Contract sprayers and larger farms need to treat steep, wet or small fields where a tractor can't go. They want a hexacopter crop spraying drone that two people lift from a van and one opens by hand, without tools. It is sold through farm-equipment dealers, who also repair it, so worn or broken pieces must come off with ordinary keys. It works in dust, sun and drifting chemicals, and is splashed with rinse water daily. It lands on rough ground with a full tank.

It must take the dealers' existing battery: 12 cells, 44.4 V, 22 Ah, 6 kg, 196 x 240 x 88 mm, changed between flights. It must also take standard flat-fan tips with a 15 mm flange and 8 mm flats. The airframe rating leaves room for stronger propellers later.

This is a middle-priced product: cost matters, but less than a day lost in season. The maker builds small farm sprayers, 2,000 of these a year. Its shop has no dust extraction for carbon fibre, so anything of that kind must arrive finished. Assembly is by hand, with simple jigs.

| Need | Target or limit |
|---|---|
| Liquid carried | 16 L, 16 kg |
| Hover with full tank | 0.2 h, at 4.9 kW |
| Greatest lift | at least 1.75 times full take-off weight |
| Airframe load | 147 N up at each rotor; 220 N down on the tank |
| Spray rate | at least 2 L/min; nozzles rated 3.5 bar |
| Span over turning propellers | at most 2.6 m |
| Stowed | within 1.2 x 1.2 m, 0.65 m high |
| Mass with battery, tank empty | at most 24 kg |
| Protection | IP64 |

The designer's answer:

## What the loads come to

I budget 18.5 kg for the machine with its battery, but adding up the pieces gives an estimated 21.3 kg, still to be weighed. I size with the higher figure. Full take-off mass is then 21.3 + 16 = 37.3 kg, or 366 N, and each rotor hovers at 61 N.

The hard case for an arm is 147 N at the rotor. The hard case on the ground is a landing at three times full weight, which is my own assumption.

## Where six rotors and 16 litres go

| Choice | Taken | Rejected | Why it loses |
|---|---|---|---|
| Propeller | 680 mm, rotors 814 mm from the centre | 800 mm | With the same 134 mm between tips, the span is 2 x 934 + 800 = 2,668 mm |
| Folding | Sideways, 115° | Downward | From fold to lamp nose the arm is 428 + 54 = 482 mm long, but the fold is only 478 mm above the floor |
| Tank | Between the legs, under the body | On top of the plates | The 180 mm main body would reach 478 + 28 + 180 = 686 mm; legs short enough for 650 mm would bring the nozzle tips from 175 to 139 mm above rough ground |
| Nozzles | Under four rotors | Cross boom | To set the tips as far apart it needs an 814 mm beam of its own; the arms are there already |
| Drive | Direct outrunner | Geared motor | Six more gear housings to seal against chemicals |

The battery sits in a bay in the tank's top. It lifts 5.5 mm and slides out backward, under the body.

## Holding an arm at its root

Two plates 52 mm apart carry six cast seats. Each has two saddles, 62 mm between centres, and a matching cap above. As they lie on the tube, seat and cap stand 0.3 mm apart; the upper plate's screws close that gap and so grip the tube.

On the side arms the outer saddle takes 147 x 708 / 62 = 1.68 kN, or 840 N for each of its two M4 screws. At 1.5 N m a screw is preloaded to about 1.5 / (0.2 x 0.004) = 1.9 kN.

The root tube is an eight-sided extrusion, 40 x 42 x 1.3 mm. At the saddle's outer face it sees 147 N x 0.643 m = 95 N m, and with a section modulus of 1,850 mm³ that is 51 MPa. Its flats stop the arm from twisting.

## A fold without play

The fold carries 147 N x 0.428 m = 63 N m. A latch on one side would leave that moment to a hook and a hinge pin. Instead, each half carries part of a 47 x 4 mm trapezoidal thread, and a sleeve screws over both. The inner half's thread is set 0.2 mm nearer the body, so the sleeve pulls the flat butt faces together. Eight turns, 32 mm, free the arm.

Beyond the hinge is a 35 x 32 mm carbon tube, bought cut and drilled. At the hinge's mouth it carries 147 N x 0.372 m = 55 N m, or 43 MPa. A forked clip on each arm holds its folded neighbour.

## Lift, current and the motor

A rotor gives 60 N at 3,000 rpm for 2.3 N m, and 120 N at 4,200 rpm for 4.6 N m. The motor is rated at 2.5 N m and peaks at 5, so no gear is needed.

At 0.083 N m/A, full thrust takes 55 A. Back EMF is 4,200 / 115 = 36.5 V, which leaves 7.9 V for about 0.14 ohm of losses, or 7.7 V. That is enough at 44.4 V, with nothing spare as the battery runs down.

Two 12 x 24 x 6 mm bearings carry the shaft. An M4 screw and washer pass the thrust into their inner rings: 147 N / 8.8 mm² = 17 MPa at most, on top of the screw's preload.

The blades pivot on shoulder screws, so they fold along the arm.

## Legs that also carry the tank

Four 20 x 17 mm carbon legs splay 21°. Standing full, each takes 91 N at 147 mm from its socket's mouth: 13.4 N m, or 36 MPa, and about 107 MPa in the hard landing.

The tank rests on four cast shelves clamped to the legs. At 220 N each shelf takes 55 N on a 26 mm lever, which makes about 15 MPa in its 28 x 4.5 mm root. If two shelves carried it all, they would see 30 MPa.

The inserts of a rotomoulded tank scatter, so the screws pass wide holes under thick washers.

## From sump to spray

Liquid passes a strainer, a bought 5 L/min diaphragm pump with a 3.5 bar bypass, three tees and 8 mm hoses. A 6 mm hose runs down inside each rod to an anti-drip valve. Its spring, pressed 8 mm at 0.74 N/mm, holds 5.9 N and should open at about half a bar. Four 015 tips pass about 2.5 L/min at 3.5 bar.

## What 2,000 a year allows

| Pieces | Material | Process and what it asks |
|---|---|---|
| Canopy, lower shell | ABS | Injection moulded; draft, even 2.2 mm wall |
| Frame plates | 7075-T6 | Laser-cut flat sheet |
| Deck, battery plate | Phenolic laminate | Routed; corners a cutter can reach |
| Seats, caps, pods, leg sockets, tank clamps | Aluminium A380 | Die-cast with draft; drilled and tapped in jigs |
| Root tube, drop rod | 6061-T6 | Sawn from extrusion or tube, drilled |
| Hinge halves, sleeve, blades, skid tees | PA6-GF30 | Moulded; sleeve threaded on the lathe |
| Tank | HDPE | Rotomoulded; filler and outlet necks spin-welded on |
| Motor hub, bell, shaft | 6061-T6, stainless 303 | Turned |
| Nozzle body and caps | Acetal | Moulded, with slides and lathe-cut threads |
| Gaskets, bungs, diaphragms | Silicone, EPDM, FKM | Die-cut from sheet |

Outer arm, leg and skid tubes, battery, pump, bearings, stator and magnets, flight electronics, fuses and hose fittings are bought. Aluminium plates weigh more than carbon ones would, but this shop can cut them.

## Leads across a moving joint

Each arm holds two 4 mm power leads and a 2 mm signal lead, with a loose coil inside the root tube that the fold draws out. Rubber bungs shut both tubes. The spray hoses hang below the folds.

The battery's two leads lie side by side, so that their fields largely cancel at the compass.

Each controller cuts its motor off at 60 A, but a shorted one can't cut itself off, and its lead could catch fire. So each arm is fed through a 60 A strip fuse on the distribution board, rated 58 V against the full battery's 50.4 V. It carries the 55 A of full thrust, and should drop about 0.1 V of the 0.2 V that the motor's sum leaves over.

## Building and repairing it

Seats and board go on the lower plate, then the lower shell, legs and skids. The dressed tank slides in between the legs. Finished arms are laid in their seats and closed by caps and upper plate. Leads, deck and canopy follow, then nozzles, hoses and propellers.

Eight screws free the canopy, and four more the deck. Under it, each arm's fuse is held by two M5 screws. A pod cover carries no lead, and its controller unplugs from the motor.

## Check against the brief

| Target | Verdict |
|---|---|
| 16 L, 16 kg | Estimated 16.8 L; to be tested |
| 0.2 h at 4.9 kW | Missed, just: 6 x (2.34 N m x 317 rad/s + (28 A)² x 0.14 ohm) = 5.1 kW, so 977 Wh lasts 0.19 h, down to a flat battery. Spraying 16 L takes 6.4 min. Before release, longer and narrower blades must bring the power down to 977 Wh / 0.2 h = 4.88 kW at the same speed, so that the motor's torque falls too; the span has room for them, but a thrust stand must find their length and width |
| Lift 1.75 times weight | To be tested: 720 / 366 = 1.97 at 44.4 V, about 1.8 at 42 V |
| 147 N a rotor | Root tube passes: 3 x 147 N x 0.494 m / 1,850 mm³ = 118 MPa at its first rivet hole, against a yield of 240 MPa. The carbon tube's holes and the nylon fold's threads must be worked out, then proof-tested. The fitted propellers give 120 N |
| 220 N on the tank | Shelves pass, at 30 MPa even if two carry it all, against a yield of about 160 MPa; the tank's ledges and the clamps' grip are to be tested |
| 2 L/min, 3.5 bar | About 2.5 L/min; to be tested |
| Span 2.6 m | Met, 2,308 mm |
| Stowed 1.2 x 1.2 x 0.65 m | Met, about 1,085 x 1,005 x 560 mm |
| 24 kg | Estimated 21.3 kg, over my own budget; to be weighed |
| IP64 | To be tested; the open motors' windings must first be coated |
| Rough landing, full | Not shown: legs, sockets and nylon tees must be worked out for one leg striking first, then drop-tested |
| Battery fit, change | Fits the 210 mm bay, but slides out 411 - 410 = 1 mm under the status lamp; a rotomoulded tank scatters more, so the lamp must move |
| Standard tips | Met: 15 mm flange in an 18.2 mm bore, 8 mm flats in an 8.1 mm slot |
| Two lift, one opens | 10.7 kg each, and no tools; to be tried |
| Ordinary keys | Missed: the controllers' soldered leads need plugs, and the glued, riveted folds need screws or a whole spare arm |
| Sun, chemicals | Not shown: plastics and hoses must be aged in both |
| Middle price | Not costed; quotes are needed |

Some weak spots stay open. The arms must be folded round in turn, since none goes fully home until its neighbour has reached about 90°. The model doesn't have the longer, narrower blades yet, since their size waits for the thrust stand. There is no flow meter, so a blocked tip must be seen by eye. The buyer must still be asked about these, and about a landing reserve: 0.2 h at 4.9 kW empties the battery.

design.py (build123d, millimetres) builds the pieces and their assembly, and ends with product, the parts list, where each made piece names the folder of its shop programs. Its other words: bodies: what moves as one, the first standing still; joins: how the copies of a body hold; joints: a tree, each at 0 in the pose drawn; stops: copies that meet at the end of a range; springs: their two ends; cables: drawn only; order: each copy with the way it comes from, and how far; show: about six seconds of the product at work; yearly: how many are made in a year; spec: the ratings, loads, sizes and flows of such a product; drives: what moves each axis; tools: tool points with their payload; balances: it walks, flies, swims or balances. Part 1 of 4:

FILE: design.py
"""Six-rotor 16 L crop sprayer with folding arms."""

import functools
import math

from build123d import *


# Layout. Arms are counted anticlockwise from +x; heights on body, arm and pod are measured from the arms' axis.
ROTOR_RADIUS = 814
ARM_HEIGHT = 478
ARMS = (0, 60, 120, 180, 240, 300)
SPRAY_ARMS = (60, 120, 240, 300)
ROTOR_POSE = {0: 92, 60: 141, 120: 36, 180: 101, 240: 157, 300: 27}
DRAFT = 1  # mouldings
CAST_DRAFT = 2  # die castings
CORE_DRAFT = 0.6  # pins and unscrewing cores
GATE_FLAT = 0.3  # where a round moulding is gated
CLEARANCE = {3: 3.4, 4: 4.5}  # holes for M3 and M4
# The coarse trapezoidal thread of the lock sleeves and the filler cap
COARSE_PITCH, COARSE_DEPTH, COARSE_FLANK, COARSE_PLAY = 4, 1.3, 15, 0.2
MALE_GROOVE, FEMALE_GROOVE, GROOVE_RADIUS = 1.65, 2, 0.5  # widths at the root, and the radius in the outside thread's corners
NUT_CHAMFER = COARSE_DEPTH + 0.05  # at both ends of the inside thread, down to its relief

# Canopy and lower shell
SIDE_FACE, CORNER_FACE, TAIL_FACE = 182, 192, 190  # centre to the side arms' faces, the other arms' faces and the tail
SHOULDER_X = 134
WAIST, SIDE_CORNER = (156, 66), (SIDE_FACE, 43)
SHELL_WALL, SHELL_DRAFT, SHELL_RADIUS = 2.2, 1.5, 14
SHELL_SIDE, SHELL_DEPTH, SHELL_BEVEL = 41, 58, 19
SHELL_FILLET, RIDGE_BLEND = 1.5, 3  # the radius in the inside corners, and half the width of the round under the canopy's ridge
LIP_HEIGHT, LIP_PLAY = 9, 0.2
SEAM_GAP, SEAM_SEAL = 0.7, 1  # the canopy stands so far above the shoulder, on a foam bead of this height
ARM_HOLE = 50
# y, height of the ridge, x and height of the crease, height of the skirt at x = 200, how sharp the ridge is
ROOF = [(-230, 26, 94, 18, -7, 0.45), (-168, 52, 92, 43, 10, 0.45), (-100, 70, 91, 57, 22, 0.45), (-30, 79, 90, 66, 27, 0.38), (30, 80, 87, 69, 27, 0.15), (110, 74, 78, 66, 23, 0), (200, 44, 62, 40, 4, 0)]
ROOF_STEP = (5, 5)
# y, height at x = 70, x and height of the lip, x and height of the foot
CHEEK = [(-190, 32, 128, 27, 140, 6), (-140, 45.5, 132, 41, 146, 18), (-80, 55.5, 135, 54, 153, 27), (-18, 63, 136, 62, 160, 32)]
CHEEK_END = (45, 60, 96, 55, 112, 42)
CANOPY_SCREW_Z, NOSE_SCREW_X, FLANK_SCREW_Y, TAIL_SCREW_X = 4.5, 38, 104, 25
SCREW_PAD = (12, 2.2)  # width and height behind the lip
WELL_BORE = 9
LEAD_EXITS, LEAD_HOLE, LEAD_D = [(-134, 8.5), (-134, -8.5)], 12, 8  # for the battery's black and red lead
PUMP_EXIT, PUMP_LEAD, PUMP_LEAD_CIRCLE = (-134, 28), 2, 3.4  # the pump's three leads share a grommet with three holes
GROMMET_LIP = 1
EDGE_STRIP, STRIP_LIP, STRIP_WALL, STRIP_GRIP = 28, 3.5, 1, 0.1  # length, lips and wall of the channel on the lower plate's edges over the battery's leads, and how far each lip is spread
LAMP_Y, LAMP_HOLE = 140, 5

PLATE, TOP_PLATE = 2.5, 2
PLATE_PLAN = [(32, 162), (57, 182), (128, 141), (150, 63), (176, 40)]
WELL_PLAN = [(28, 90), (70, 68), (76, 50), (92, 33)]
LOWER_PLAN = [*PLATE_PLAN[:3], (140, 99), (144, 93), (152, 64), PLATE_PLAN[-1]]  # wider over the legs
LOWER_WELL = [(28, 90), (49, 78), (49, 44), (80, 44), (92, 33)]
SEAT_WINDOW, END_WINDOW = (48, 48), (126, 40, 44)  # length and width under each seat; y, width and length at nose and tail
CLINCH_HOLE = 4.2
PLATE_RADIUS = 5
DECK_GAP = 0.6
POST = (60, 57)
SLOT = 4
DECK_SLOTS = [(x, y) for x in (-45, 45) for y in (-38, -24, 24, 38)]
DECK_SLOT_LENGTH = 26

# Arm seats and root tubes
SEAT_HALF, SEAT_SPAN, SEAT_THICK, SEAT_SCREW_Y, SEAT_POST = 26, 62, 6, 31, 9
SEAT_GAP = 0.3  # between seat and cap as they lie on the tube: the nip, which the screws take up
SEAT_WEB = (2.2, 12)  # thickness and height of the webs between the two saddles
INNER_FRAME = (106, 114)  # from the centre, on the side arms and on the others
SEAT_SPARE_Y = 23
ROOT_WIDTH, ROOT_HEIGHT, ROOT_CHAMFER, ROOT_WALL, ROOT_CORNER = 40, 42, 11, 1.3, 3
ROOT_START = 100
ROOT_PLAY = 0.15
COLLAR_D, COLLAR_THICK, COLLAR_GRIP = 62, 6, 0.4
ROOT_BUNG = 122  # from the centre

# Fold; x from the inner half's face
FOLD_RADIUS = 386
FOLD_PIN, FOLD_ANGLE = (-12, -33), 115
SOCKET_LENGTH, SOCKET_WALL, HINGE_WEB = 79, 4, 4
HINGE_HALF, LUG_GAP, LUG_FLOOR, LUG_RADIUS, LUG_LENGTH = 26, 16.5, 3.5, 8, 20
KNUCKLE_RADIUS, FOLD_WASHER = 7.5, 0.8
KNUCKLE_NECK, NECK_FLANK = 4.5, FOLD_PIN[1] + KNUCKLE_RADIUS - 0.1  # thickness of the knuckle's neck, and y of its face toward the socket
GUSSET_START, GUSSET_ANGLE, GUSSET_PLAY = -17.5, 35, 0.5  # y at which the neck's gusset leaves the butt face, its slope, and its room in the inner half
GUSSET_CORE, GUSSET_CORE_AT = 3.5, (-0.5, -26.5)  # the hole that cores out the gusset's root
CABLE_BORE = 30
LOCK_THREAD, LOCK_TURNS, SLEEVE_THREAD = 47, 8, 34
TONGUE_LENGTH, TONGUE_BORE, TONGUE_PLAY = 32, 39.6, 0.1
THREAD_END, BARREL_LENGTH, BARREL_D = 46, 56, 42.6
TONGUE_LEAD = 0.2  # the tongue's thread lies so much nearer the body than the barrel's, so that the sleeve draws the butt faces together
BARREL_RIBS, BARREL_RIVET = 6, (39.5, 20.5)  # ribs that centre the tube in its glue; x of the two rivets through it, and height of their seats
SLEEVE_D, SLEEVE_LENGTH, SLEEVE_GRIP, SLEEVE_NOSE, SLEEVE_RIBS = 53, 67, 40, 43, 24
SLEEVE_RING, SLEEVE_GROOVE = (35, 2.5), (57.5, 3.4, 2.1)  # bore and cord; the groove's start, width and height above the tube
HINGE_RIVETS = [(-66, 0), (-38, 0), (-66, 90), (-34, 90), (-66, -90)]  # x, and angle from the top
RIVET_D, RIVET_HOLE = 3.2, 3.3
CLIP_PIN, CLIP_ANGLE = (-11, 31.2), 145
CLIP_REACH, CLIP_WIDTH, CLIP_FINGER, CLIP_MOUTH, CLIP_EAR = 60, 14, 4, 32, 20.5
CLIP_TOP = HINGE_HALF - 1.5

# Outer tube and pod; x from the rotor's axis
TUBE_D, TUBE_WALL, TUBE_STOP = 35, 1.5, -44
POD_D, POD_WALL, POD_TOP, POD_BOTTOM = 83, 1.8, 21, 20
POD_RIM, POD_FLOOR = 9.5, 50  # the cover is a dish: depth at its rim, diameter of its floor
POD_CLAMP, CLAMP_WALL, CLAMP_GAP, CLAMP_LUG = -103, 2.2, 1, 6.5
CLAMP_SCREWS = [(x, y) for x in (-96, -85) for y in (-24, 24)]
POD_PEG = (-61.5, 4)  # x and diameter of the tube's hole, which a peg of each half enters
FINS = range(-74, -46, 5)
NOSE_TIP, NOSE_HALF, NOSE_HEIGHT, NOSE_BROW, NOSE_CHIN = 54, 20, 16, 6, 9.5
NOSE_SCREWS = [(42.5, -15), (42.5, 15)]
NOSE_SPACER = 5  # the sleeves round these screws limit the gasket's squeeze
LENS_WIDTH, LENS_HEIGHT, LENS_THICK, LENS_WINDOW = 39, 6.5, 2.5, 22
BOSS = 7
COVER_GATE = (16, 3.5)  # width and depth of the pad at which the cover is gated
POD_GASKET = (3.2, 2.5)  # width and thickness
ESC_Z, ESC_D, BOARD = -6, 74, 1.6
ESC_SCREWS = [(0, -31), (0, 31)]
PHASE_HOLES, PHASE_HOLE, PHASE_LEAD = [(23, -17), (29, 0), (23, 17)], 5, 3
BULLET, BULLET_D, BULLET_SOCKET = 4, 5, 11  # pin, body and socket's height of the phase leads' plugs
HEAT_RIBS, HEAT_RIB = (7.5, 15.5), (2.8, 44)  # under the controller's transistors
HEAT_PAD, HEAT_GAP = (14, 44, 1.5), 1.2
ARM_LEADS, ARM_LEAD_Z = [(-5.5, 4), (5.5, 4), (12, 2)], 2  # y and diameter of the black, the red and the servo lead
BUNG_THICK, BUNG_GRIP = 3, 0.3

# Motor
HUB_PILOT, HUB_D, HUB_FOOT, HUB_SCREW_CIRCLE = 27, 42, 46, 34
STATOR_D, STATOR_Z, STATOR_STACK, STATOR_SLOTS, END_WINDING = 72, 25, 20, 36, 2.5
MAGNETS, MAGNET_THICK, AIR_GAP = 40, 2, 0.5
HUB_WAIST = (29, 34, 41.5)  # diameter, from and to: the hub is relieved between the two lands that carry the stator
HUB_RING, HUB_REBATE = (42, 1.5), 1.2  # bore and cord of the ring that seals the hub's foot on the housing, and its room
BEARING_BORE, BEARING_D, BEARING_WIDTH = 12, 24, 6  # 6901-2RS
BEARING_Z, BEARING_SEAT = (19, 40), BEARING_D - 0.01  # M7
RING_D, RING_Z, RING_TOP, RING_EDGE = 80, 23, 45.5, 0.3
BELL_D, BELL_SKIRT, BELL_UNDER, BELL_RIM, BELL_TOP, BELL_SEAT = 82, 42, 48.5, 51, 52.5, 42
FAN_SLOTS, FAN_HEIGHT, FAN_BORE, FAN_CUTTER, FAN_CIRCLE = 10, 3.5, 74, 20, 88  # the windows under the bell's rim, which fling the cooling air out
SHAFT_COLLAR, SHAFT_POST = 15, 10

# Propeller
PROP_D, BLADE_PIVOT, BLADE_ROOT, BLADE_EYE, BLADE_WASHER, BLADE_PLAY = 680, 24, 6.3, 24, 0.5, 0.2
PROP_HUB, HUB_PLATE, HUB_BAR, HUB_EAR = 8, 2.5, 22, 8
PROP_SCREWS = [(x, y) for x in (-6.5, 6.5) for y in (-15, 15)]
BLADE_STOP = (5.5, 4)  # the sleeves under these screws' heads, which the folded blades' edges meet
BLADE_BOLT, BLADE_BOLT_SEAT = 6, 2  # the shoulder, and how deep it sits in the hub
BLADE_RING, BLADE_GROOVE = (12, 1.8), 1.2  # bore and cord of the friction ring, and its groove's depth
BLADE_SWING = (-93.8, 95.4)  # backward and forward, to the stops
# The blades have about 320 of pitch: a rotor lifts 60 N at 3,000 rpm with 2.3 N m, and 120 N at 4,200 rpm with 4.6 N m.
# from the pivot: station, leading edge, trailing edge, their heights, thickness, and thickness at the edges
BLADE = [(3, 11.2, -11.2, 0, 0, 6, 5), (10, 11.8, -11.6, 0, 0, 6, 4.8), (16, 13, -13.2, 0.3, -0.4, 6, 4.2), (26, 16, -22, 2.6, -3.6, 6, 2.6), (40, 20, -34, 6, -10.5, 5.4, 1.3), (60, 22, -40, 7.5, -13, 4.7, 0.9),
         (75, 22.2, -40.2, 7.7, -13, 4.4, 0.9), (90, 22, -39, 7.5, -12.5, 4.2, 0.9), (130, 20, -35, 6.5, -10.5, 3.8, 0.9), (180, 17, -30, 5, -6.5, 3.2, 0.9), (230, 13, -26, 4, -3.8, 2.6, 0.9), (280, 9, -21, 3, -2, 2.1, 0.9),
         (305, 6, -18, 2.4, -1.4, 1.8, 0.9), (PROP_D / 2 - BLADE_PIVOT, -1, -16, 1.4, -0.8, 1.4, 0.9)]
BLADE_CAMBER = 0.05

# Landing gear; heights from the floor
LEG_D, LEG_WALL, LEG_SPLAY, LEG_Y = 20, 1.5, 21, 72
SKID_X, SKID_LENGTH, FOAM_D, FOAM_BORE, FOAM_LENGTH = 298, 600, 44, 19, 198
COLLAR_WALL, SLIT, EAR_REACH, EAR_THICK, EAR_DRAFT = 3, 2, 21, 4.5, 1
LEG_SOCKET_LENGTH, LEG_FLANGE = 46, 5
LEG_SCREWS, LEG_FLANGE_HALF = [(x, y) for x in (3, -18) for y in (-17, 17)], 21
LEG_STOP, EAR_SCREWS = 9, (4.5, 13)
SPARE_HOLES = [(140, 63), (136, 85), (116, 74)]
LEG_POCKET, LEG_ROOF, LEG_SPACER = (108, 45), 2, 6  # inner x and width of the shell's pocket, its roof, and the sleeves that carry the screws' load through it
TEE_LENGTH, TEE_HEIGHT, TEE_WALL = 48, 46, 3
TEE_SCREWS = [(16, 38), (16, -15.5)]
SHELF, SHELF_WIDTH, TANK_CLAMP_LENGTH = 4.5, 28, 28
SHELF_HOLE, THICK_WASHER = 7.5, 1.6  # under a thick washer: the screw follows the moulded tank's insert by 1.75 each way

# Tank; heights from the level TANK_Z, which is 16 below its ledge
TANK_Z, TANK_WALL, TANK_EDGE, TANK_RIM, TANK_BLEND = 250, 2.5, 9, 6, 3
TANK_FRONT = [(78, -92), (181, -2), (181, 36), (163, 70), (140, 88)]
TANK_PLAN = [(112, -178), (190, -105), (190, 128), (94, 196)]
TANK_SIDE = [(-140, -92), (-170, -34), (-170, 20), (-152, 68), (-88, 88), (150, 88), (186, 50), (186, -50), (160, -92)]
SNOUT_HALF = 63
SNOUT_SIDE = [(-110, -84), (-160, -84), (-266, -26), (-334, 42), (-334, 59), (-215, 80), (-110, 72)]
RADAR_PAD = (48, 9, 64, 2.5)  # half width, and from, to and depth along the chin
RADAR_SPOTS = [(x, y) for x in (-20, 20) for y in (23, 51)]
NECK_Y, NECK_D, NECK_HEIGHT, NECK_HOLE, NECK_WALL = -268, 104, 28, 94, 3
BAY_HALF, BAY_FRONT, BAY_FLOOR = 105, -123, 64
STRAP_NOTCH = (-24, 48, 58)
SUMP_Y, SUMP_D, SUMP_Z, SUMP_LAND = -95, 84, -117, 44
OUTLET_D, OUTLET_PITCH, OUTLET_LENGTH, OUTLET_HOLE, OUTLET_BORE = 36, 2, 17, 30, 25
PAD_Z, PAD_X, REBATE_X, REBATE_FRONT = 16, 166, 155, -92  # the ledge that the tank rests on
BATTERY_FOOT = (60, 16, 212, 6)  # x, width, length and height
TRAY_SCREWS = [(x * BATTERY_FOOT[0], y) for x in (-1, 1) for y in (-108, 120)]  # their washers and heads stop the battery's feet fore and aft
TRAY_KNOB = (0, 156)
TRAY_HOLE, PUMP_HOLE = 7.5, 6  # under thick washers, the screws follow the moulded tank's inserts by 1.75 and by 1 each way
RIM_INSERTS = [(x, y) for x in (-122, 122) for y in (-58, 90)]
SNOUT_INSERTS = [(x, -150, 75) for x in (-48, 48)]
PUMP_SCREWS = [(x, y) for x in (-32, 32) for y in (68, 124)]
INSERT_D, INSERT_LENGTH, INSERT_HOLE = 5.6, 8, 9.5  # the hole of a standard M4 heat-set insert, whose knurls are 6.3 across
INSERT_FLANGE = (10, 1.5)  # diameter and thickness; it lies flush, and what is screwed on bears on it and not on the polyethylene
CAP_D, CAP_HEIGHT, CAP_WALL, CAP_GASKET, CAP_FLUTES, CAP_THREAD = 114, 28, 3, 2, 12, 16
SQUEEZED = 0.85  # what is left of a flat gasket's thickness
TRAY_HALF, TRAY_FRONT, TRAY_REAR, TRAY_TAIL = 96, -116, 128, (32, 182)
BATTERY, BATTERY_Y = (196, 240, 88), 6
STRAP_WIDTH, STRAP_THICK, STRAP_Y = 38, 1.5, 12
PUMP_Y, PUMP_D, PUMP_HEAD, PUMP_LENGTH, PUMP_FOOT = 18, 46, 52, 123, 76

# Spray rods; heights from the arms' axis
ROD_D, ROD_WALL, ROD_TOP, ROD_END = 15, 1, -42, -226
ROD_ROOT_END, ROD_ROOT_D, ROD_SCREW_Y = -72, (23, 19), 17
ROD_BUSH = (5, 3.5, 8, 0.8)  # diameter and length of the bushes in the root's flange, and of their collars
ROD_PIP = (-52, 4)  # height and diameter of the holes that the root's two pips catch in
ROD_SLOT = (-85, 24, 7)  # middle, length, width
NOZZLE_TOP, VALVE_Z, NOZZLE_END, TIP_END = -207, -245, -282, -303
VALVE_THREAD, VALVE_SEAT, VALVE_NUT, VALVE_END = 26, 26, 35, 45
TIP_SPIGOT, TIP_CAP, NOZZLE_PITCH = 18, 25, 1.5
TIP_LUG, TIP_TURN, TIP_DETENT = (4, 4, -32, 10.7), 50, 0.3  # the cap's bayonet: diameter, offset, height and reach of its two lugs


UP = (Align.CENTER, Align.CENTER, Align.MIN)
DOWN = (Align.CENTER, Align.CENTER, Align.MAX)


def tan(degrees):
    return math.tan(math.radians(degrees))


def turned(point, degrees):
    c, s = math.cos(math.radians(degrees)), math.sin(math.radians(degrees))
    return (point[0] * c - point[1] * s, point[0] * s + point[1] * c)


def both_sides(half):
    """A whole outline from its right half, which runs upward."""
    return half + [(-x, y) for x, y in reversed(half) if x]


def four_ways(quarter):
    """A whole outline from its first quarter, which runs from the y axis to the x axis."""
    return both_sides([(x, -y) for x, y in quarter] + quarter[::-1])


def inset(points, by):
    """The polygon with each side moved inward."""
    pairs = list(zip(points, points[1:] + points[:1]))
    hand = math.copysign(1, sum(a[0] * b[1] - a[1] * b[0] for a, b in pairs))
    normals = [Vector(a[1] - b[1], b[0] - a[0]).normalized() * hand for a, b in pairs]
    moves = [(m + n) * (by / (1 + m.dot(n))) for m, n in zip(normals[-1:] + normals, normals)]
    return [(p[0] + v.X, p[1] + v.Y) for p, v in zip(points, moves)]


def outline(points, radius=0):
    """A polygon as a face that looks up, with rounded corners."""
    face = Face(Wire.make_polygon([(*p, 0) for p in points]))
    face = face if face.normal_at().Z > 0 else Face(Wire.make_polygon([(*p, 0) for p in reversed(points)]))
    return face.fillet_2d(radius, face.vertices()) if radius else face


def box_plan(x0, x1, y0, y1):
    return [(x0, y0), (x1, y0), (x1, y1), (x0, y1)]


def prism(points, start, end, draft=0, radius=0, plane=Plane.XY):
    """The polygon, at start along the plane's normal, drawn out to end; it narrows by the draft."""
    with BuildPart() as body:
        with BuildSketch(plane.offset(start)):
            add(outline(points, radius))
        extrude(amount=end - start, taper=draft)
    return body.part


def spun(points, axis=Axis.Z):
    """A profile of (radius, length) points turned about Z or X."""
    with BuildPart() as body:
        with BuildSketch(Plane.XZ):
            add(outline(points if axis == Axis.Z else [(along, r) for r, along in points]))
        revolve(axis=axis)
    return body.part


def peg(d, start, end, draft=0, at=(0, 0), plane=Plane.XY):
    """A round boss or core pin of diameter d at start; it narrows toward end by the draft."""
    base = Plane(plane.from_local_coords((*at, start)), x_dir=plane.x_dir, z_dir=plane.z_dir * math.copysign(1, end - start))
    length = abs(end - start)
    return Solid.make_cone(d / 2, d / 2 - length * tan(draft), length, base) if draft else Solid.make_cylinder(d / 2, length, base)


def coarse_groove(root, depth, width, start, end, corner=0):
    """The right-handed groove of the coarse thread about z, a turn at a time; depth is measured outward from the root."""
    flare = width / 2 + abs(depth) * tan(COARSE_FLANK)
    with BuildPart() as turn:
        with BuildLine():
            Helix(COARSE_PITCH, COARSE_PITCH, root)
        with BuildSketch(Plane.XZ) as section:
            add(outline([(root, -width / 2), (root + depth, -flare), (root + depth, flare), (root, width / 2)]))
            if corner:
                fillet(section.vertices().group_by(Axis.X)[0], corner)
        sweep(is_frenet=True)
    return [Pos(0, 0, start + (n + 0.3) * COARSE_PITCH) * Rot(0, 0, 0.3 * 360) * turn.part for n in range(-2, math.ceil((end - start) / COARSE_PITCH) + 1)]


@functools.cache
def coarse_screw(d, start, end, corner=0, blunt=False):
    """A threaded plug with a lead-in at its end, and if blunt a chamfer at its start; it fits a coarse_nut that begins at the same height."""
    with BuildPart() as plug:
        lead = COARSE_DEPTH + 0.2
        foot = [(d / 2 - lead, start), (d / 2, start + lead)] if blunt else [(d / 2, start)]
        add(spun([(0, start), *foot, (d / 2, end - 2 * lead), (d / 2 - lead, end), (0, end)]).rotate(Axis.Z, 45))
        for turn in coarse_groove(d / 2 - COARSE_DEPTH, COARSE_DEPTH + 0.3, MALE_GROOVE, start + COARSE_PITCH / 2, end, corner):
            add(turn, mode=Mode.SUBTRACT)
    return plug.part


def nut_radii(d):
    """Crest and root of the inside thread."""
    return d / 2 + COARSE_PLAY - COARSE_DEPTH, d / 2 + COARSE_PLAY


def coarse_nut(d, start, end):
    """The ridge of an inside thread, to stand in a bore of the root's diameter; it is chamfered at both ends, so that it runs out blunt."""
    crest, root = nut_radii(d)
    with BuildPart() as ridge:
        foot = crest + NUT_CHAMFER
        add(spun([(crest, start + NUT_CHAMFER), (foot, start), (root + 0.5, start), (root + 0.5, end), (foot, end), (crest, end - NUT_CHAMFER)]).rotate(Axis.Z, 45))
        for turn in coarse_groove(root, -COARSE_DEPTH - 0.3, FEMALE_GROOVE, start, end):
            add(turn, mode=Mode.SUBTRACT)
    return ridge.part


def gate_flat(x):
    """What is pared off a round moulding at x, so that its gate is trimmed flush."""
    return prism(box_plan(x - math.copysign(GATE_FLAT, x), x + math.copysign(2, x), -10, 10), -100, 100)


def creases(solid, least, concave=False):
    """The convex edges, or the concave ones, at which the solid's faces turn by more than the least angle."""
    faces, edges = {}, []
    for face in solid.faces():
        for edge in face.edges():
            faces.setdefault(edge, []).append(face)
    for edge, pair in faces.items():
        one, other = (face.normal_at(edge @ 0.5) for face in (pair[0], pair[-1]))
        if one.get_angle(other) > least and solid.is_inside(edge @ 0.5 + (one - other).normalized() * 0.2) == concave:
            edges.append(edge)
    return ShapeList(edges)


def tube(d, bore, length):
    with BuildPart() as part:
        with BuildSketch():
            Circle(d / 2)
            Circle(bore / 2, mode=Mode.SUBTRACT)
        extrude(amount=length)
    return part.part


# ---- Body ----

def on_corner_face(x):
    """How far from the centre line the corner arms' face lies at x."""
    return (CORNER_FACE - x / 2) / math.cos(math.radians(30))


SHOULDER = (SHOULDER_X, on_corner_face(SHOULDER_X))
TAIL_CORNER = (2 * (CORNER_FACE - TAIL_FACE * math.cos(math.radians(30))), TAIL_FACE)
SHELL_PLAN = both_sides([(0, -on_corner_face(0)), *[(x, -y) for x, y in (SHOULDER, WAIST, SIDE_CORNER)], SIDE_CORNER, WAIST, SHOULDER, TAIL_CORNER])
FLANK_LEAN = math.degrees(math.atan2(WAIST[0] - SHOULDER[0], SHOULDER[1] - WAIST[1]))
FLANK_SCREW_X = WAIST[0] - (FLANK_SCREW_Y - WAIST[1]) * tan(FLANK_LEAN)
# x, y and outward bearing of each screw round the seam
SEAM_SCREWS = [(s * x, y, a if s > 0 else 180 - a) for s in (1, -1) for x, y, a in [
    (NOSE_SCREW_X, -on_corner_face(NOSE_SCREW_X), -60), (FLANK_SCREW_X, -FLANK_SCREW_Y, -FLANK_LEAN), (FLANK_SCREW_X, FLANK_SCREW_Y, FLANK_LEAN), (TAIL_SCREW_X, TAIL_FACE, 90)]]
SEAM_PLANES = [Plane((x, y, CANOPY_SCREW_Z), x_dir=(0, 0, 1), z_dir=(*turned((1, 0), a), 0)) for x, y, a in SEAM_SCREWS]
POSTS = [(x * POST[0], y * POST[1]) for x in (1, -1) for y in (1, -1)]
PLATE_UNDER = -SEAT_HALF - PLATE
LEG_TOP = PLATE_UNDER - LEG_ROOF
LEG_TOP_X = SKID_X - (ARM_HEIGHT + LEG_TOP - FOAM_D / 2) * tan(LEG_SPLAY)
LEGS = [(x, y) for x in (1, -1) for y in (-1, 1)]
LEG_HOLES = [(x * (LEG_TOP_X + u), y * LEG_Y + v) for x, y in LEGS for u, v in LEG_SCREWS]
LIP_FACE = (SHELL_WALL + LIP_PLAY) / 2


def arm_face(angle):
    return CORNER_FACE if angle % 180 else SIDE_FACE


def inner_frame(angle):
    return INNER_FRAME[bool(angle % 180)]


def arm_holes(reach=12):
    return [peg(ARM_HOLE, arm_face(a) - 12, arm_face(a) + reach, plane=Plane.YZ).rotate(Axis.Z, a) for a in ARMS]


def shell_band(levels, wall=0):
    """The shell's plan lofted through (height, inset) levels."""
    return Solid.make_loft([Pos(0, 0, z) * outline(inset(SHELL_PLAN, by + wall), SHELL_RADIUS - wall).outer_wire() for z, by in levels], ruled=True)


def roof_section(y, ridge, x, crease, skirt, sharp, wall):
    drop, x = wall * 1.08, x - wall / 3
    top, bend, edge = (0, ridge - drop), (x / 2, ridge - drop - sharp * (ridge - crease)), (x, crease - drop)
    rest = [edge, (x + ROOF_STEP[0], edge[1] - ROOF_STEP[1]), (200, skirt - drop), (200, -40), (0, -40)]
    crown = [Edge.make_bezier(*[(s * u, y, v) for u, v in (top, bend, edge)]) for s in (1, -1)]
    if wall:
        crown = [half.trim(RIDGE_BLEND / x, 1) for half in crown]
        start, heading = crown[0] @ 0, crown[0] % 0
        crown.append(Edge.make_bezier(start, start - heading * (start.X / heading.X), crown[1] @ 0))
    flanks = [Edge.make_line((s * a[0], y, a[1]), (s * b[0], y, b[1])) for s in (1, -1) for a, b in zip(rest, rest[1:-1])]
    return Wire([*crown, *flanks, Edge.make_line((200, y, -40), (-200, y, -40))])


def cheek_section(y, inner, lip_x, lip, foot_x, foot, wall):
    points = [(70, inner - wall), (lip_x - wall / 2, lip - wall * 1.05), (foot_x - wall * 1.3, foot), (foot_x - wall * 1.3, -20), (70, -20)]
    return Wire.make_polygon([(x, y, z) for x, z in points])


@functools.cache
def canopy_body(wall=0):
    """The canopy as a solid, or the room inside it."""
    with BuildPart() as body:
        add(Solid.make_loft([roof_section(*row, wall) for row in ROOF]))
        cheek = Solid.make_loft([cheek_section(*row, wall) for row in CHEEK]).fuse(Solid.make_loft([cheek_section(*row, wall) for row in (CHEEK[-1], CHEEK_END)], ruled=True))
        add([cheek, cheek.mirror(Plane.YZ)])
        low = -1 if wall else SEAM_GAP
        add(shell_band([(low, low * tan(SHELL_DRAFT)), (100, 100 * tan(SHELL_DRAFT))], wall), mode=Mode.INTERSECT)
        if wall:
            fillet(creases(body.solid(), 50).filter_by(lambda e: e.center().Z > LIP_HEIGHT), SHELL_FILLET)
        else:  # at the foot of the cheeks
            fillet(creases(body.solid(), 30, concave=True).filter_by(lambda e: abs(e.center().X) > CHEEK_END[2]), SHELL_FILLET)
    return body.part


def canopy_rebate():
    return shell_band([(-1, -tan(SHELL_DRAFT)), (LIP_HEIGHT + LIP_PLAY, (LIP_HEIGHT + LIP_PLAY) * tan(SHELL_DRAFT))], LIP_FACE - LIP_PLAY)


def make_canopy(drilled=True):
    with BuildPart() as canopy:
        add(canopy_body())
        add([canopy_body(SHELL_WALL), canopy_rebate(), *arm_holes()], mode=Mode.SUBTRACT)
        if drilled:
            add([peg(CLEARANCE[3], 1, -4, plane=p) for p in SEAM_PLANES], mode=Mode.SUBTRACT)
    return canopy.part


@functools.cache
def tub_body(wall=0):
    """The lower shell as a solid, or the room inside it."""
    knee = SHELL_SIDE - wall * 0.45
    levels = [(-SHELL_DEPTH + wall, SHELL_BEVEL - wall * 0.55), (-knee, knee * tan(SHELL_DRAFT)), (0, 0)]
    if wall:
        levels.append((LIP_HEIGHT + 1, -(LIP_HEIGHT + 1) * tan(SHELL_DRAFT) / 2))
    return shell_band(levels, wall)


def leg_pockets(wall=0):
    """The four pockets that the legs stand in, or these with their walls and roofs."""
    half, top = LEG_POCKET[1] / 2 + wall, PLATE_UNDER if wall else LEG_TOP
    return [prism(box_plan(x * (LEG_POCKET[0] - wall), x * SIDE_FACE, y * LEG_Y - half, y * LEG_Y + half), -SHELL_DEPTH - 1, top, 2, 4 + wall) for x, y in LEGS]


def tub_windows():
    """What the lower shell's outer steel cuts away: the legs' pockets, the screw wells and the leads' holes."""
    pockets = leg_pockets() + [peg(LEG_SPACER + 0.1, LEG_TOP - 1, PLATE_UNDER, at=p) for p in LEG_HOLES]
    wells = [peg(WELL_BORE, PLATE_UNDER - SHELL_WALL, -SHELL_DEPTH - 1, -2, p) for p in POSTS] + [peg(CLEARANCE[3], PLATE_UNDER - SHELL_WALL - 1, PLATE_UNDER, at=p) for p in POSTS]
    return pockets + wells + [peg(d, -SHELL_DEPTH - 1, -SHELL_DEPTH + SHELL_WALL + 1, at=p) for d, p in [(LEAD_HOLE, p) for p in (*LEAD_EXITS, PUMP_EXIT)] + [(LAMP_HOLE, (0, LAMP_Y))]]


def tub_room():
    """The room in the lower shell, round the legs' pockets, the screw wells and the pads behind the seam screws."""
    with BuildPart() as room:
        add(tub_body(SHELL_WALL))
        fillet(creases(room.solid(), 30).filter_by(lambda e: e.center().Z < LEG_TOP), SHELL_FILLET + 0.5)
        add(leg_pockets(SHELL_WALL) + [peg(WELL_BORE + 2 * SHELL_WALL, PLATE_UNDER, -SHELL_DEPTH + 1, -2, p) for p in POSTS], mode=Mode.SUBTRACT)
        fillet(creases(room.solid(), 20).filter_by(lambda e: e.center().Z < 0), SHELL_FILLET)
        pad = prism(box_plan(-SHELL_WALL - SCREW_PAD[1], -SHELL_WALL + 0.3, -SCREW_PAD[0] / 2, SCREW_PAD[0] / 2), LIP_HEIGHT, -SHELL_DEPTH, -CORE_DRAFT)
        add([Pos(x, y) * Rot(0, 0, a) * pad for x, y, a in SEAM_SCREWS], mode=Mode.SUBTRACT)
    return room.part


def make_lower_shell(drilled=True):
    with BuildPart() as shell:
        add(tub_body())
        add(shell_band([(0, 0), (LIP_HEIGHT, LIP_HEIGHT * tan(SHELL_DRAFT))], LIP_FACE))
        add(tub_room(), mode=Mode.SUBTRACT)
        lip_gaps = [prism(box_plan(arm_face(a) - 12, arm_face(a) + 12, -ARM_HOLE / 2 - 3, ARM_HOLE / 2 + 3), 0, LIP_HEIGHT + 1, -5).rotate(Axis.Z, a) for a in ARMS]
        add(tub_windows() + arm_holes() + lip_gaps, mode=Mode.SUBTRACT)
        if drilled:
            add([peg(4, 0, -6, plane=p) for p in SEAM_PLANES], mode=Mode.SUBTRACT)
    return shell.part


def make_seam_seal(toward):
    """The foam bead on the lower shell's shoulder, from one arm's collar to the next."""
    with BuildPart() as seal:
        with BuildSketch():
            add(outline(inset(SHELL_PLAN, 0.1), SHELL_RADIUS))
            add(outline(inset(SHELL_PLAN, LIP_FACE), SHELL_RADIUS), mode=Mode.SUBTRACT)
            add(outline([(0, 0), *(turned((2 * CORNER_FACE, 0), toward + a) for a in (-30, 30))]), mode=Mode.INTERSECT)
        extrude(amount=SEAM_SEAL)
        add(arm_holes(), mode=Mode.SUBTRACT)
    return seal.part


PUMP_LEADS = [turned((PUMP_LEAD_CIRCLE / 2, 0), a) for a in (0, 120, 240)]


def make_grommet(hole, lead, panel, leads=((0, 0),), lip=1.5):
    """It sits in a panel that lies on z = 0, and the hole squeezes its neck."""
    neck, flange = hole / 2 + min((hole - lead) / 8, 0.5), hole / 2 + lip
    with BuildPart() as grommet:
        add(spun([(0, -GROMMET_LIP), (flange - 0.5, -GROMMET_LIP), (flange, 0), (neck, 0), (neck, panel), (flange, panel), (flange - 0.5, panel + GROMMET_LIP), (0, panel + GROMMET_LIP)]))
        with Locations(*leads):
            Hole(lead / 2)
    return grommet.part


def make_lead_tie(d):
    """Drawn tight round a lead behind its grommet, it takes the pull."""
    with BuildPart() as tie:
        with BuildSketch():
            Circle(d / 2 + 1.2)
            with Locations((-d / 2 - 2.5, 0)):
                Rectangle(4, 4.5)
            Circle(d / 2, mode=Mode.SUBTRACT)
        extrude(amount=2.5)
    return tie.part


SEAT_HOLES = [turned((inner_frame(a) + x, y), a) for a in ARMS for x in (0, SEAT_SPAN) for y in (-SEAT_SCREW_Y, SEAT_SCREW_Y)]
SEAT_SPARES = [turned((inner_frame(a) + x, y), a) for a in ARMS if a % 180 for x in (0, SEAT_SPAN) for y in (-SEAT_SPARE_Y, SEAT_SPARE_Y)]
ROOT_KEY_HOLES = [turned((inner_frame(a), 0), a) for a in ARMS]
ROOT_KEY_ACCESS = 8


def frame_plate(plan, well, thick):
    with BuildPart() as plate:
        with BuildSketch():
            add(outline(four_ways(plan), PLATE_RADIUS))
            add(outline(four_ways(well), PLATE_RADIUS), mode=Mode.SUBTRACT)
            with Locations(*SEAT_HOLES):
                Circle(CLEARANCE[4] / 2, mode=Mode.SUBTRACT)
        extrude(amount=thick)
    return plate.part


def make_upper_plate():
    with BuildPart() as plate:
        add(frame_plate(PLATE_PLAN, WELL_PLAN, TOP_PLATE))
        with BuildSketch():
            with Locations(*ROOT_KEY_HOLES):
                Circle(ROOT_KEY_ACCESS / 2)
            with Locations(*SEAT_SPARES):
                Circle(CLEARANCE[4] / 2)
            with Locations(*four_ways(SPARE_HOLES)):
                Circle(CLEARANCE[3] / 2)
        extrude(amount=TOP_PLATE, mode=Mode.SUBTRACT)
    return plate.part


def make_lower_plate(drilled=True):
    with BuildPart() as plate:
        add(frame_plate(LOWER_PLAN, LOWER_WELL, PLATE))
        with BuildSketch():
            with Locations(*POSTS):
                Circle(CLEARANCE[3] / 2)
            with Locations(*[Rot(0, 0, a) * Pos(inner_frame(a) + SEAT_SPAN / 2, 0) for a in ARMS]):
                RectangleRounded(*SEAT_WINDOW, 2 * PLATE_RADIUS)
            with Locations((0, -END_WINDOW[0]), (0, END_WINDOW[0])):
                RectangleRounded(*END_WINDOW[1:], 2 * PLATE_RADIUS)
        extrude(amount=PLATE, mode=Mode.SUBTRACT)
        if drilled:
            with Locations(*LEG_HOLES):
                Hole(CLINCH_HOLE / 2)
    return plate.part


def make_edge_strip():
    """A rubber channel; the plate's edge lies at x = 0, and the plate toward -x."""
    with BuildPart() as strip:
        with BuildSketch(Plane.XZ):
            add(outline(box_plan(-STRIP_LIP, STRIP_WALL, -STRIP_WALL, PLATE + STRIP_WALL), STRIP_WALL / 2))
            add(outline(box_plan(-STRIP_LIP, 0, STRIP_GRIP, PLATE - STRIP_GRIP)), mode=Mode.SUBTRACT)
        extrude(amount=EDGE_STRIP / 2, both=True)
    return strip.part


DECK_CABLE_SLOTS = [(0, -76), (0, 76)]


def make_deck():
    with BuildPart() as deck:
        with BuildSketch():
            add(outline(inset(four_ways(WELL_PLAN), DECK_GAP), PLATE_RADIUS))
            with Locations(*DECK_SLOTS):
                SlotOverall(DECK_SLOT_LENGTH, SLOT, mode=Mode.SUBTRACT)
            with Locations(*DECK_CABLE_SLOTS):
                SlotOverall(36, 3 * SLOT, mode=Mode.SUBTRACT)
            with Locations(*POSTS):
                Circle(CLEARANCE[3] / 2, mode=Mode.SUBTRACT)
        extrude(amount=TOP_PLATE)
    return deck.part


# ---- Arms ----

ROOT_SECTION = four_ways([(ROOT_WIDTH / 2 - ROOT_CHAMFER, ROOT_HEIGHT / 2), (ROOT_WIDTH / 2, ROOT_HEIGHT / 2 - ROOT_CHAMFER)])
ROOT_LENGTH = FOLD_RADIUS - HINGE_WEB - ROOT_START
SOCKET_SIDE, SOCKET_TOP = ROOT_WIDTH / 2 + ROOT_PLAY + SOCKET_WALL, ROOT_HEIGHT / 2 + ROOT_PLAY + SOCKET_WALL


def rivet_plane(x, angle):
    """Where a rivet's head bears on the hinge's socket, looking outward."""
    way = Vector(0, *turned((0, 1), angle))
    return Plane(Vector(x, 0, 0) + way * (SOCKET_SIDE if angle else SOCKET_TOP), x_dir=(1, 0, 0), z_dir=way)


SEAT_POSTS, SEAT_TAP = [(x * SEAT_SPAN / 2, y * SEAT_SCREW_Y) for x in (-1, 1) for y in (-1, 1)], 10
SEAT_HEIGHT, SADDLE_FLOOR, SEAT_DRILL = SEAT_HALF - SEAT_GAP / 2, SEAT_HALF - ROOT_HEIGHT / 2, 3.3
# The tube bears on its flat and on both its bevels, without play; the saddle's sides have draft.
SADDLE = both_sides([(ROOT_WIDTH / 2 - ROOT_CHAMFER, SADDLE_FLOOR), (ROOT_WIDTH / 2, SADDLE_FLOOR + ROOT_CHAMFER),
                     (ROOT_WIDTH / 2 + (ROOT_HEIGHT - ROOT_CHAMFER) * tan(DRAFT), SEAT_HALF + ROOT_HEIGHT / 2)])


def seat_half():
    """Two saddles for the root tube, joined by two webs; z = 0 is the face that lies on the plate."""
    ends, post, side = (-SEAT_SPAN / 2, SEAT_SPAN / 2), SEAT_POST / 2, SEAT_SCREW_Y + SEAT_POST / 2
    with BuildPart() as half:
        add([prism(box_plan(x - post, x + post, y - post, y + post), 0, SEAT_HEIGHT, DRAFT, 2) for x, y in SEAT_POSTS])
        add([prism(box_plan(x - SEAT_THICK / 2, x + SEAT_THICK / 2, -SEAT_SCREW_Y, SEAT_SCREW_Y), 0, SEAT_HEIGHT, DRAFT) for x in ends])
        add([prism(box_plan(*ends, y * (side - SEAT_WEB[0] - 0.3), y * side), 0, SEAT_WEB[1], DRAFT) for y in (-1, 1)])
        add(prism(SADDLE, -SEAT_SPAN, SEAT_SPAN, 0, ROOT_CORNER, Plane.YZ), mode=Mode.SUBTRACT)
    return half.part


def make_arm_seat(drilled=True):
    with BuildPart() as seat:
        add(seat_half())
        if drilled:
            add([peg(d, start, end, at=p) for p in SEAT_POSTS for d, start, end in ((4, 0, SEAT_TAP), (SEAT_DRILL, 0, SEAT_HEIGHT), (4, SEAT_HEIGHT - SEAT_TAP, SEAT_HEIGHT))], mode=Mode.SUBTRACT)
    return seat.part


def make_seat_cap(drilled=True):
    """The upper plate's screws pass through it into the seat, and draw it down on the root tube."""
    with BuildPart() as cap:
        add(seat_half())
        add(peg(SEAT_POST, 0, SADDLE_FLOOR, DRAFT, (-SEAT_SPAN / 2, 0)))
        if drilled:
            add([peg(CLEARANCE[4], 0, SEAT_HEIGHT, at=p) for p in SEAT_POSTS] + [peg(4, 0, SEAT_HEIGHT, at=(-SEAT_SPAN / 2, 0))], mode=Mode.SUBTRACT)
    return cap.part


def make_root_tube():
    with BuildPart() as root:
        with BuildSketch(Plane.YZ):
            add(outline(ROOT_SECTION, ROOT_CORNER))
            add(outline(inset(ROOT_SECTION, ROOT_WALL), ROOT_CORNER - ROOT_WALL), mode=Mode.SUBTRACT)
        extrude(amount=ROOT_LENGTH)
        add([peg(RIVET_HOLE, 0, -10, plane=rivet_plane(FOLD_RADIUS - ROOT_START + x, a)) for x, a in HINGE_RIVETS], mode=Mode.SUBTRACT)
        add([peg(4.1, 0, SEAT_HALF, at=(r - ROOT_START, 0)) for r in INNER_FRAME], mode=Mode.SUBTRACT)  # the root screw's tip enters one of them
    return root.part


def make_arm_collar():
    with BuildPart() as collar:
        spigot = ARM_HOLE / 2 + COLLAR_GRIP
        add(spun([(0, -SHELL_WALL - 1), (spigot, -SHELL_WALL - 1), (spigot, 0), (COLLAR_D / 2, 0), (COLLAR_D / 2, COLLAR_THICK - 3), (COLLAR_D / 2 - 4, COLLAR_THICK), (0, COLLAR_THICK)], Axis.X))
        fillet(collar.edges().filter_by(GeomType.CIRCLE).filter_by(lambda e: e.center().X > 1), 2)
        add(prism(inset(ROOT_SECTION, COLLAR_GRIP), -10, 10, 0, ROOT_CORNER, Plane.YZ), mode=Mode.SUBTRACT)
    return collar.part


def socket_body():
    with BuildPart() as body:
        add(prism(inset(ROOT_SECTION, -ROOT_PLAY - SOCKET_WALL), -SOCKET_LENGTH, 0, 0, 13, Plane.YZ))
        flank = SOCKET_SIDE - 0.01
        add(prism(both_sides([(flank - 30 * tan(DRAFT), -30), (flank, 0), (flank - 30 * tan(DRAFT), 30)]), -SOCKET_LENGTH, 0, plane=Plane.YZ), mode=Mode.INTERSECT)
    return body.part


def socket_core():
    """The room for the root tube, with its lead-in and the cables' way."""
    fit = inset(ROOT_SECTION, -ROOT_PLAY)
    return [prism(fit, -HINGE_WEB, -SOCKET_LENGTH - 1, -0.5, ROOT_CORNER, Plane.YZ), peg(CABLE_BORE, -HINGE_WEB - 1, 0, DRAFT, plane=Plane.YZ)]


def lock_barrel(end, lead=0):
    """The thread that runs across both halves of the fold, with a lead-in at its end."""
    r, thread = LOCK_THREAD / 2, Pos(HINGE_WEB - lead, 0) * Rot(0, 90, 0) * coarse_screw(LOCK_THREAD, 0, THREAD_END - HINGE_WEB, GROOVE_RADIUS)
    return [peg(LOCK_THREAD - 0.2, -1, HINGE_WEB - lead, plane=Plane.YZ), thread & spun([(0, 0), (r + 1, 0), (r + 1, end - 3), (r - 2, end), (0, end)], Axis.X)]


def tongue_core():
    return peg(TONGUE_BORE, 0, TONGUE_LENGTH + 1, -0.5, plane=Plane.YZ)


def gusset_plan(play=0):
    """The wedge behind the outer half's flange, which carries the unlocked arm into the knuckle's neck; with play, its room between the lugs."""
    start, end = GUSSET_START + play, NECK_FLANK - 1
    return [(1, start), (0, start), ((end - start) * tan(GUSSET_ANGLE), end), (1, end)]


def clip_side(along):
    """A point on the flank of the clip when it is swung right out, along from its pin."""
    x, y = turned((along, -CLIP_WIDTH / 2), 180 - CLIP_ANGLE)
    return (CLIP_PIN[0] + x, CLIP_PIN[1] + y)


def make_inner_hinge(drilled=True):
    px, py = FOLD_PIN
    edge, flange = py - LUG_RADIUS, LUG_GAP * tan(CORE_DRAFT)
    with BuildSketch() as lug:
        add(outline([(-flange, edge), (-flange, 4), (-16, 4), (-LUG_LENGTH, -8), (-LUG_LENGTH, edge)]))
        fillet(lug.vertices().group_by(Axis.Y)[0].sort_by(Axis.X)[0], LUG_RADIUS - 0.5)
        fillet(lug.vertices().group_by(Axis.Y)[0].sort_by(Axis.X)[-1], 3)
    pockets = [[(-17.8, py + 5), (-13.5, py + 7), (-14.5, -10), (-17.8, -10)], [(-11.5, py + 7), (-7.5, py + 5.5), (-2.5, py + 5.5), (-2.5, -10), (-12.5, -10)], box_plan(-5.2, -2.4, edge + 2.5, py + 3.5)]
    with BuildPart() as hinge:
        add(socket_body() - prism(box_plan(-1, 1, -HINGE_HALF, HINGE_HALF), -HINGE_HALF, HINGE_HALF))
        add(lock_barrel(TONGUE_LENGTH, TONGUE_LEAD))
        add([tongue_core(), prism(box_plan(-flange, TONGUE_LENGTH, -HINGE_HALF, 0.1), -HINGE_HALF, HINGE_HALF)], mode=Mode.SUBTRACT)
        for z in (-1, 1):
            add(prism(box_plan(-HINGE_WEB, 0, -SOCKET_SIDE, SOCKET_SIDE), 0, z * HINGE_HALF, CORE_DRAFT))
            add(prism(box_plan(-2, 2, -SOCKET_SIDE, 2), 0, z * HINGE_HALF, CORE_DRAFT) & prism(box_plan(-1, 0, -30, 0.1), -30, 30))  # the butt face is flat and square
            extrude(Pos(0, 0, z * LUG_GAP) * lug.sketch, amount=z * (HINGE_HALF - LUG_GAP), taper=CORE_DRAFT)
            add([prism(pocket, z * (LUG_GAP + LUG_FLOOR), z * (HINGE_HALF + 1), -DRAFT, 1) - socket_body() for pocket in pockets], mode=Mode.SUBTRACT)
            add(peg(12, z * (SOCKET_TOP - 1), z * (SOCKET_TOP + 1), 10, (-52, 0)))
            add([peg(10, 0, z * CLIP_EAR, DRAFT, CLIP_PIN), prism(box_plan(CLIP_PIN[0] - 1.8, CLIP_PIN[0] + 1.8, 8, CLIP_PIN[1]), 0, z * CLIP_EAR, DRAFT)])
            low, high = clip_side(5), clip_side(8.4)
            add(prism([low, (low[0], SOCKET_SIDE - 2), (high[0], SOCKET_SIDE - 2), high], 0, z * 12, DRAFT))
        add(socket_core(), mode=Mode.SUBTRACT)
        add(prism(gusset_plan(GUSSET_PLAY), -LUG_GAP, LUG_GAP), mode=Mode.SUBTRACT)
        add([pin for z in (-1, 1) for pin in (peg(5.8, z * HINGE_HALF, z * LUG_GAP, DRAFT, FOLD_PIN), peg(3.7, z * CLIP_EAR, 0, CORE_DRAFT, CLIP_PIN))], mode=Mode.SUBTRACT)
        if drilled:
            add([peg(6.1, -HINGE_HALF, HINGE_HALF, at=FOLD_PIN), peg(4.1, -HINGE_HALF, HINGE_HALF, at=CLIP_PIN)], mode=Mode.SUBTRACT)
            add([peg(RIVET_HOLE, 1, -8, plane=rivet_plane(x, a)) for x, a in HINGE_RIVETS], mode=Mode.SUBTRACT)
    return hinge.part


def barrel_core():
    """The bonded seat of the outer tube, with grooves for the ribs that centre it, and the cables' way."""
    r, depth = TUBE_D / 2 + 0.15, BARREL_LENGTH - HINGE_WEB
    with BuildPart() as core:
        add(spun([(0, 0), (CABLE_BORE / 2, 0), (CABLE_BORE / 2 + 0.1, HINGE_WEB), (r, HINGE_WEB), (r + depth * tan(0.5), BARREL_LENGTH), (0, BARREL_LENGTH)], Axis.X))
        rib = prism([(HINGE_WEB, TUBE_D / 2 + 0.02), (BARREL_LENGTH - 2, TUBE_D / 2 + 0.04), (BARREL_LENGTH, r + 1), (HINGE_WEB, r + 1)], -0.8, 0.8)
        add([rib.rotate(Axis.X, 360 * n / BARREL_RIBS) for n in range(BARREL_RIBS)], mode=Mode.SUBTRACT)
    return core.part


BARREL_RIVETS = [Plane((BARREL_RIVET[0], 0, z * BARREL_RIVET[1]), x_dir=(1, 0, 0), z_dir=(0, 0, z)) for z in (1, -1)]

def make_outer_hinge(drilled=True):
    nest, root, half = TONGUE_BORE / 2 - TONGUE_PLAY, LOCK_THREAD / 2 - COARSE_DEPTH - 0.4, LUG_GAP - FOLD_WASHER - 0.1
    px, py = FOLD_PIN
    heel = [turned((x, -py - SOCKET_SIDE), FOLD_ANGLE) for x in (-8.5, -2)]  # lies on the socket when the arm is folded
    with BuildPart() as hinge:
        add(lock_barrel(THREAD_END + 4))
        add(peg(2 * HINGE_HALF, 0, HINGE_WEB, plane=Plane.YZ))  # the flange: the sleeve bears on one face, and the other is the butt
        add(prism(box_plan(-2, TONGUE_LENGTH + 0.5, 0, 30), -30, 30), mode=Mode.SUBTRACT)
        add(spun([(0, 0), (nest, 0), (nest + TONGUE_LENGTH * tan(0.5), TONGUE_LENGTH + 0.5), (root, THREAD_END - 1), (root, THREAD_END), (BARREL_D / 2, THREAD_END + 2), (BARREL_D / 2, BARREL_LENGTH - 0.5),
                  (BARREL_D / 2 - 0.5, BARREL_LENGTH), (0, BARREL_LENGTH)], Axis.X))
        add(prism(box_plan(-2, 0, -30, 30), -30, 30), mode=Mode.SUBTRACT)
        add(prism(gusset_plan(), -half, half))
        for z in (-1, 1):
            add(peg(2 * KNUCKLE_RADIUS, 0, z * half, DRAFT, FOLD_PIN))
            add(prism(box_plan(0.1, HINGE_WEB, py - KNUCKLE_RADIUS - 2, -10), 0, z * half, 0.5))
            add(prism(box_plan(px, 2, NECK_FLANK - KNUCKLE_NECK, NECK_FLANK), 0, z * half, DRAFT))
            add(prism(box_plan(px + 3, 2, py - KNUCKLE_RADIUS, NECK_FLANK - 1), 0, z * 1.5))
            add(prism([(px + x, py + y) for x, y in (*heel, (-2, -4), (heel[0][0] + 3, heel[0][1] + 0.5))], 0, z * half, 0.5))
        add([barrel_core(), *(peg(5.8, z * half, 0, CORE_DRAFT, FOLD_PIN) for z in (-1, 1))], mode=Mode.SUBTRACT)
        add([peg(GUSSET_CORE, z * half, 0, CORE_DRAFT, GUSSET_CORE_AT) for z in (-1, 1)], mode=Mode.SUBTRACT)
        add([peg(7.2, 0, 5, -3, plane=p) for p in BARREL_RIVETS], mode=Mode.SUBTRACT)  # the rivets' heads lie below the thread
        if drilled:
            add([peg(6.1, -HINGE_HALF, HINGE_HALF, at=FOLD_PIN), *(peg(RIVET_HOLE, 0, -6, plane=p) for p in BARREL_RIVETS)], mode=Mode.SUBTRACT)
    return hinge.part


SLEEVE_RELIEF = THREAD_END - HINGE_WEB + 0.5


def sleeve_core():
    crest, shoulder = nut_radii(LOCK_THREAD)[0] - 0.15, BARREL_LENGTH - HINGE_WEB + 0.8
    return spun([(0, 0), (crest, 0), (crest - SLEEVE_RELIEF * tan(CORE_DRAFT), SLEEVE_RELIEF + 2), (BARREL_D / 2 + 0.3, shoulder),
                 (TUBE_D / 2 + 0.5, shoulder + 2), (TUBE_D / 2 + 0.3, SLEEVE_LENGTH), (0, SLEEVE_LENGTH)])


def make_lock_sleeve(threaded=True):
    r = SLEEVE_D / 2
    with BuildPart() as sleeve:
        add(spun([(0, 0), (r, 0), (r - SLEEVE_GRIP * tan(DRAFT), SLEEVE_GRIP), (r - 1.2, SLEEVE_GRIP + 4), (SLEEVE_NOSE / 2 + 1.5, SLEEVE_LENGTH - 11), (SLEEVE_NOSE / 2, SLEEVE_LENGTH - 9), (SLEEVE_NOSE / 2 - 0.3, SLEEVE_LENGTH - 1),
                  (SLEEVE_NOSE / 2 - 1.3, SLEEVE_LENGTH), (0, SLEEVE_LENGTH)]))
        rib = prism(box_plan(r - 3, r + 1.4, -1.8, 1.8), 0, SLEEVE_GRIP - 2, DRAFT)
        with PolarLocations(0, SLEEVE_RIBS):
            add(rib)
        add(sleeve_core(), mode=Mode.SUBTRACT)
        if threaded:
            add(peg(2 * nut_radii(LOCK_THREAD)[1] + 0.1, 0, SLEEVE_RELIEF), mode=Mode.SUBTRACT)
            add(coarse_nut(LOCK_THREAD, 0, SLEEVE_THREAD))
            start, width, height = SLEEVE_GROOVE
            add(peg(TUBE_D + 2 * height, start, start + width), mode=Mode.SUBTRACT)  # its ring drags on the tube wherever the sleeve stands
    return sleeve.part


def make_arm_clip(drilled=True):
    """The fork that holds the neighbouring arm when it is folded."""
    jaw, half, tip = TUBE_D / 2 - 0.1, CLIP_WIDTH / 2, -CLIP_REACH - 21
    top = CLIP_TOP
    shank = [(half, top), (-14, top), (-34, 14), (-50, 14), (-50, -14), (-34, -14), (-14, -top), (half, -top)]
    cells = [box_plan(x0, x1, k * reach / 2 + 0.9, (k + 1) * reach / 2 - 0.9) for x0, x1, reach in ((-15.3, -9.7, 23), (-22.8, -17.2, 23), (-30.3, -24.7, 18), (-45, -32.2, 13)) for k in range(-2, 2)]
    with BuildPart() as clip:
        for y in (-half, half):
            add(peg(2 * (jaw + CLIP_FINGER), 0, y, 0.5, (-CLIP_REACH, 0), Plane.XZ))
            add(prism(shank, 0, y, 0.5, 0, Plane.XZ))
            add(prism([(-CLIP_REACH - 8, CLIP_MOUTH / 2 + 3.2), (tip, CLIP_MOUTH / 2 + 8.5), (tip, -CLIP_MOUTH / 2 - 8.5), (-CLIP_REACH - 8, -CLIP_MOUTH / 2 - 3.2)], 0, y, 0.5, 0, Plane.XZ))
            add(peg(2 * jaw, 0, y, -0.5, (-CLIP_REACH, 0), Plane.XZ), mode=Mode.SUBTRACT)
            add(prism([(-CLIP_REACH - 5, CLIP_MOUTH / 2 - 1), (tip - 1, CLIP_MOUTH / 2 + 5.5), (tip - 1, -CLIP_MOUTH / 2 - 5.5), (-CLIP_REACH - 5, 1 - CLIP_MOUTH / 2)], 0, y, -0.5, 0, Plane.XZ), mode=Mode.SUBTRACT)
            add(prism(box_plan(-half, 2 * half, -CLIP_EAR, CLIP_EAR), 0, y, -0.5, 0, Plane.XZ), mode=Mode.SUBTRACT)
        with BuildSketch(Plane.XY.offset(-top)):
            add(outline(box_plan(0, 2 * half, -half, half)))
            Circle(half - 0.01, mode=Mode.SUBTRACT)
        extrude(amount=2 * top, mode=Mode.SUBTRACT)
        for y in (-1, 1):
            floor, top_face = y * 1.2, y * (half + 1)
            room = prism(inset(shank, 2), floor, top_face, -DRAFT, 0, Plane.XZ) - peg(2 * (jaw + CLIP_FINGER - 0.5), floor, top_face, DRAFT, (-CLIP_REACH, 0), Plane.XZ)
            add([prism(cell, floor, top_face, -DRAFT, 0.8, Plane.XZ) & room for cell in cells], mode=Mode.SUBTRACT)
        if drilled:
            add(peg(4.1, -top, top), mode=Mode.SUBTRACT)
    return clip.part


TUBE_LENGTH = ROTOR_RADIUS + TUBE_STOP - FOLD_RADIUS - HINGE_WEB


def make_outer_tube():
    """The holes for the hinge's rivets and the pod's pegs are drilled in one jig, and stand the rotor's axis upright."""
    with BuildPart() as outer:
        add(peg(TUBE_D, 0, TUBE_LENGTH, plane=Plane.YZ))
        add(peg(TUBE_D - 2 * TUBE_WALL, 0, TUBE_LENGTH, plane=Plane.YZ), mode=Mode.SUBTRACT)
        for d, x in ((RIVET_HOLE, BARREL_RIVET[0] - HINGE_WEB), (POD_PEG[1], TUBE_LENGTH - TUBE_STOP + POD_PEG[0])):
            with Locations((x, 0)):
                Hole(d / 2)
    return outer.part


# ---- Pods ----

CHIN_TIP = NOSE_TIP - LENS_THICK + 0.5


def nose_plan(tip):
    return [(22, -NOSE_HALF - 3), (tip, -NOSE_HALF), (tip, NOSE_HALF), (22, NOSE_HALF + 3)]


def pod_drum(side, wall=0):
    """The drum and lamp nose of the pod's housing (side 1) or cover (side -1), or the room inside them."""
    height, r = POD_TOP if side > 0 else POD_BOTTOM, POD_D / 2
    rim, floor, tip = (height - 2.5, r - 3, NOSE_TIP) if side > 0 else (POD_RIM, POD_FLOOR / 2, CHIN_TIP)
    section = inset(both_sides([(r + 10 * tan(CAST_DRAFT), -10), (r - rim * tan(CAST_DRAFT), rim), (floor, height)]), wall)[1:3]
    with BuildPart() as body:
        add(spun([(0, 0), (r - wall, 0), *[(x, side * z) for x, z in section], (0, side * (height - wall))]))
        nose = prism(inset(nose_plan(tip), wall), 0, side * ((NOSE_HEIGHT if side > 0 else NOSE_CHIN) - wall), CAST_DRAFT, 3.5 - wall)
        if side > 0:
            nose -= prism([(NOSE_TIP + 1, NOSE_BROW - wall * 1.2), (NOSE_TIP + 1, 30), (r - 2, 30), (r - 2, NOSE_HEIGHT + 1 - wall * 1.2)], -30, 30, plane=Plane.XZ)
        add(nose)
    return body.part


def pod_bores(reach=0):
    """The tube's seat, which runs on past the clamp's end by reach, and the cables' way behind its shoulder."""
    return [peg(TUBE_D, POD_CLAMP - reach, TUBE_STOP, plane=Plane.YZ), peg(TUBE_D - 2 * TUBE_WALL, TUBE_STOP, -POD_FLOOR / 2 + 3, plane=Plane.YZ)]
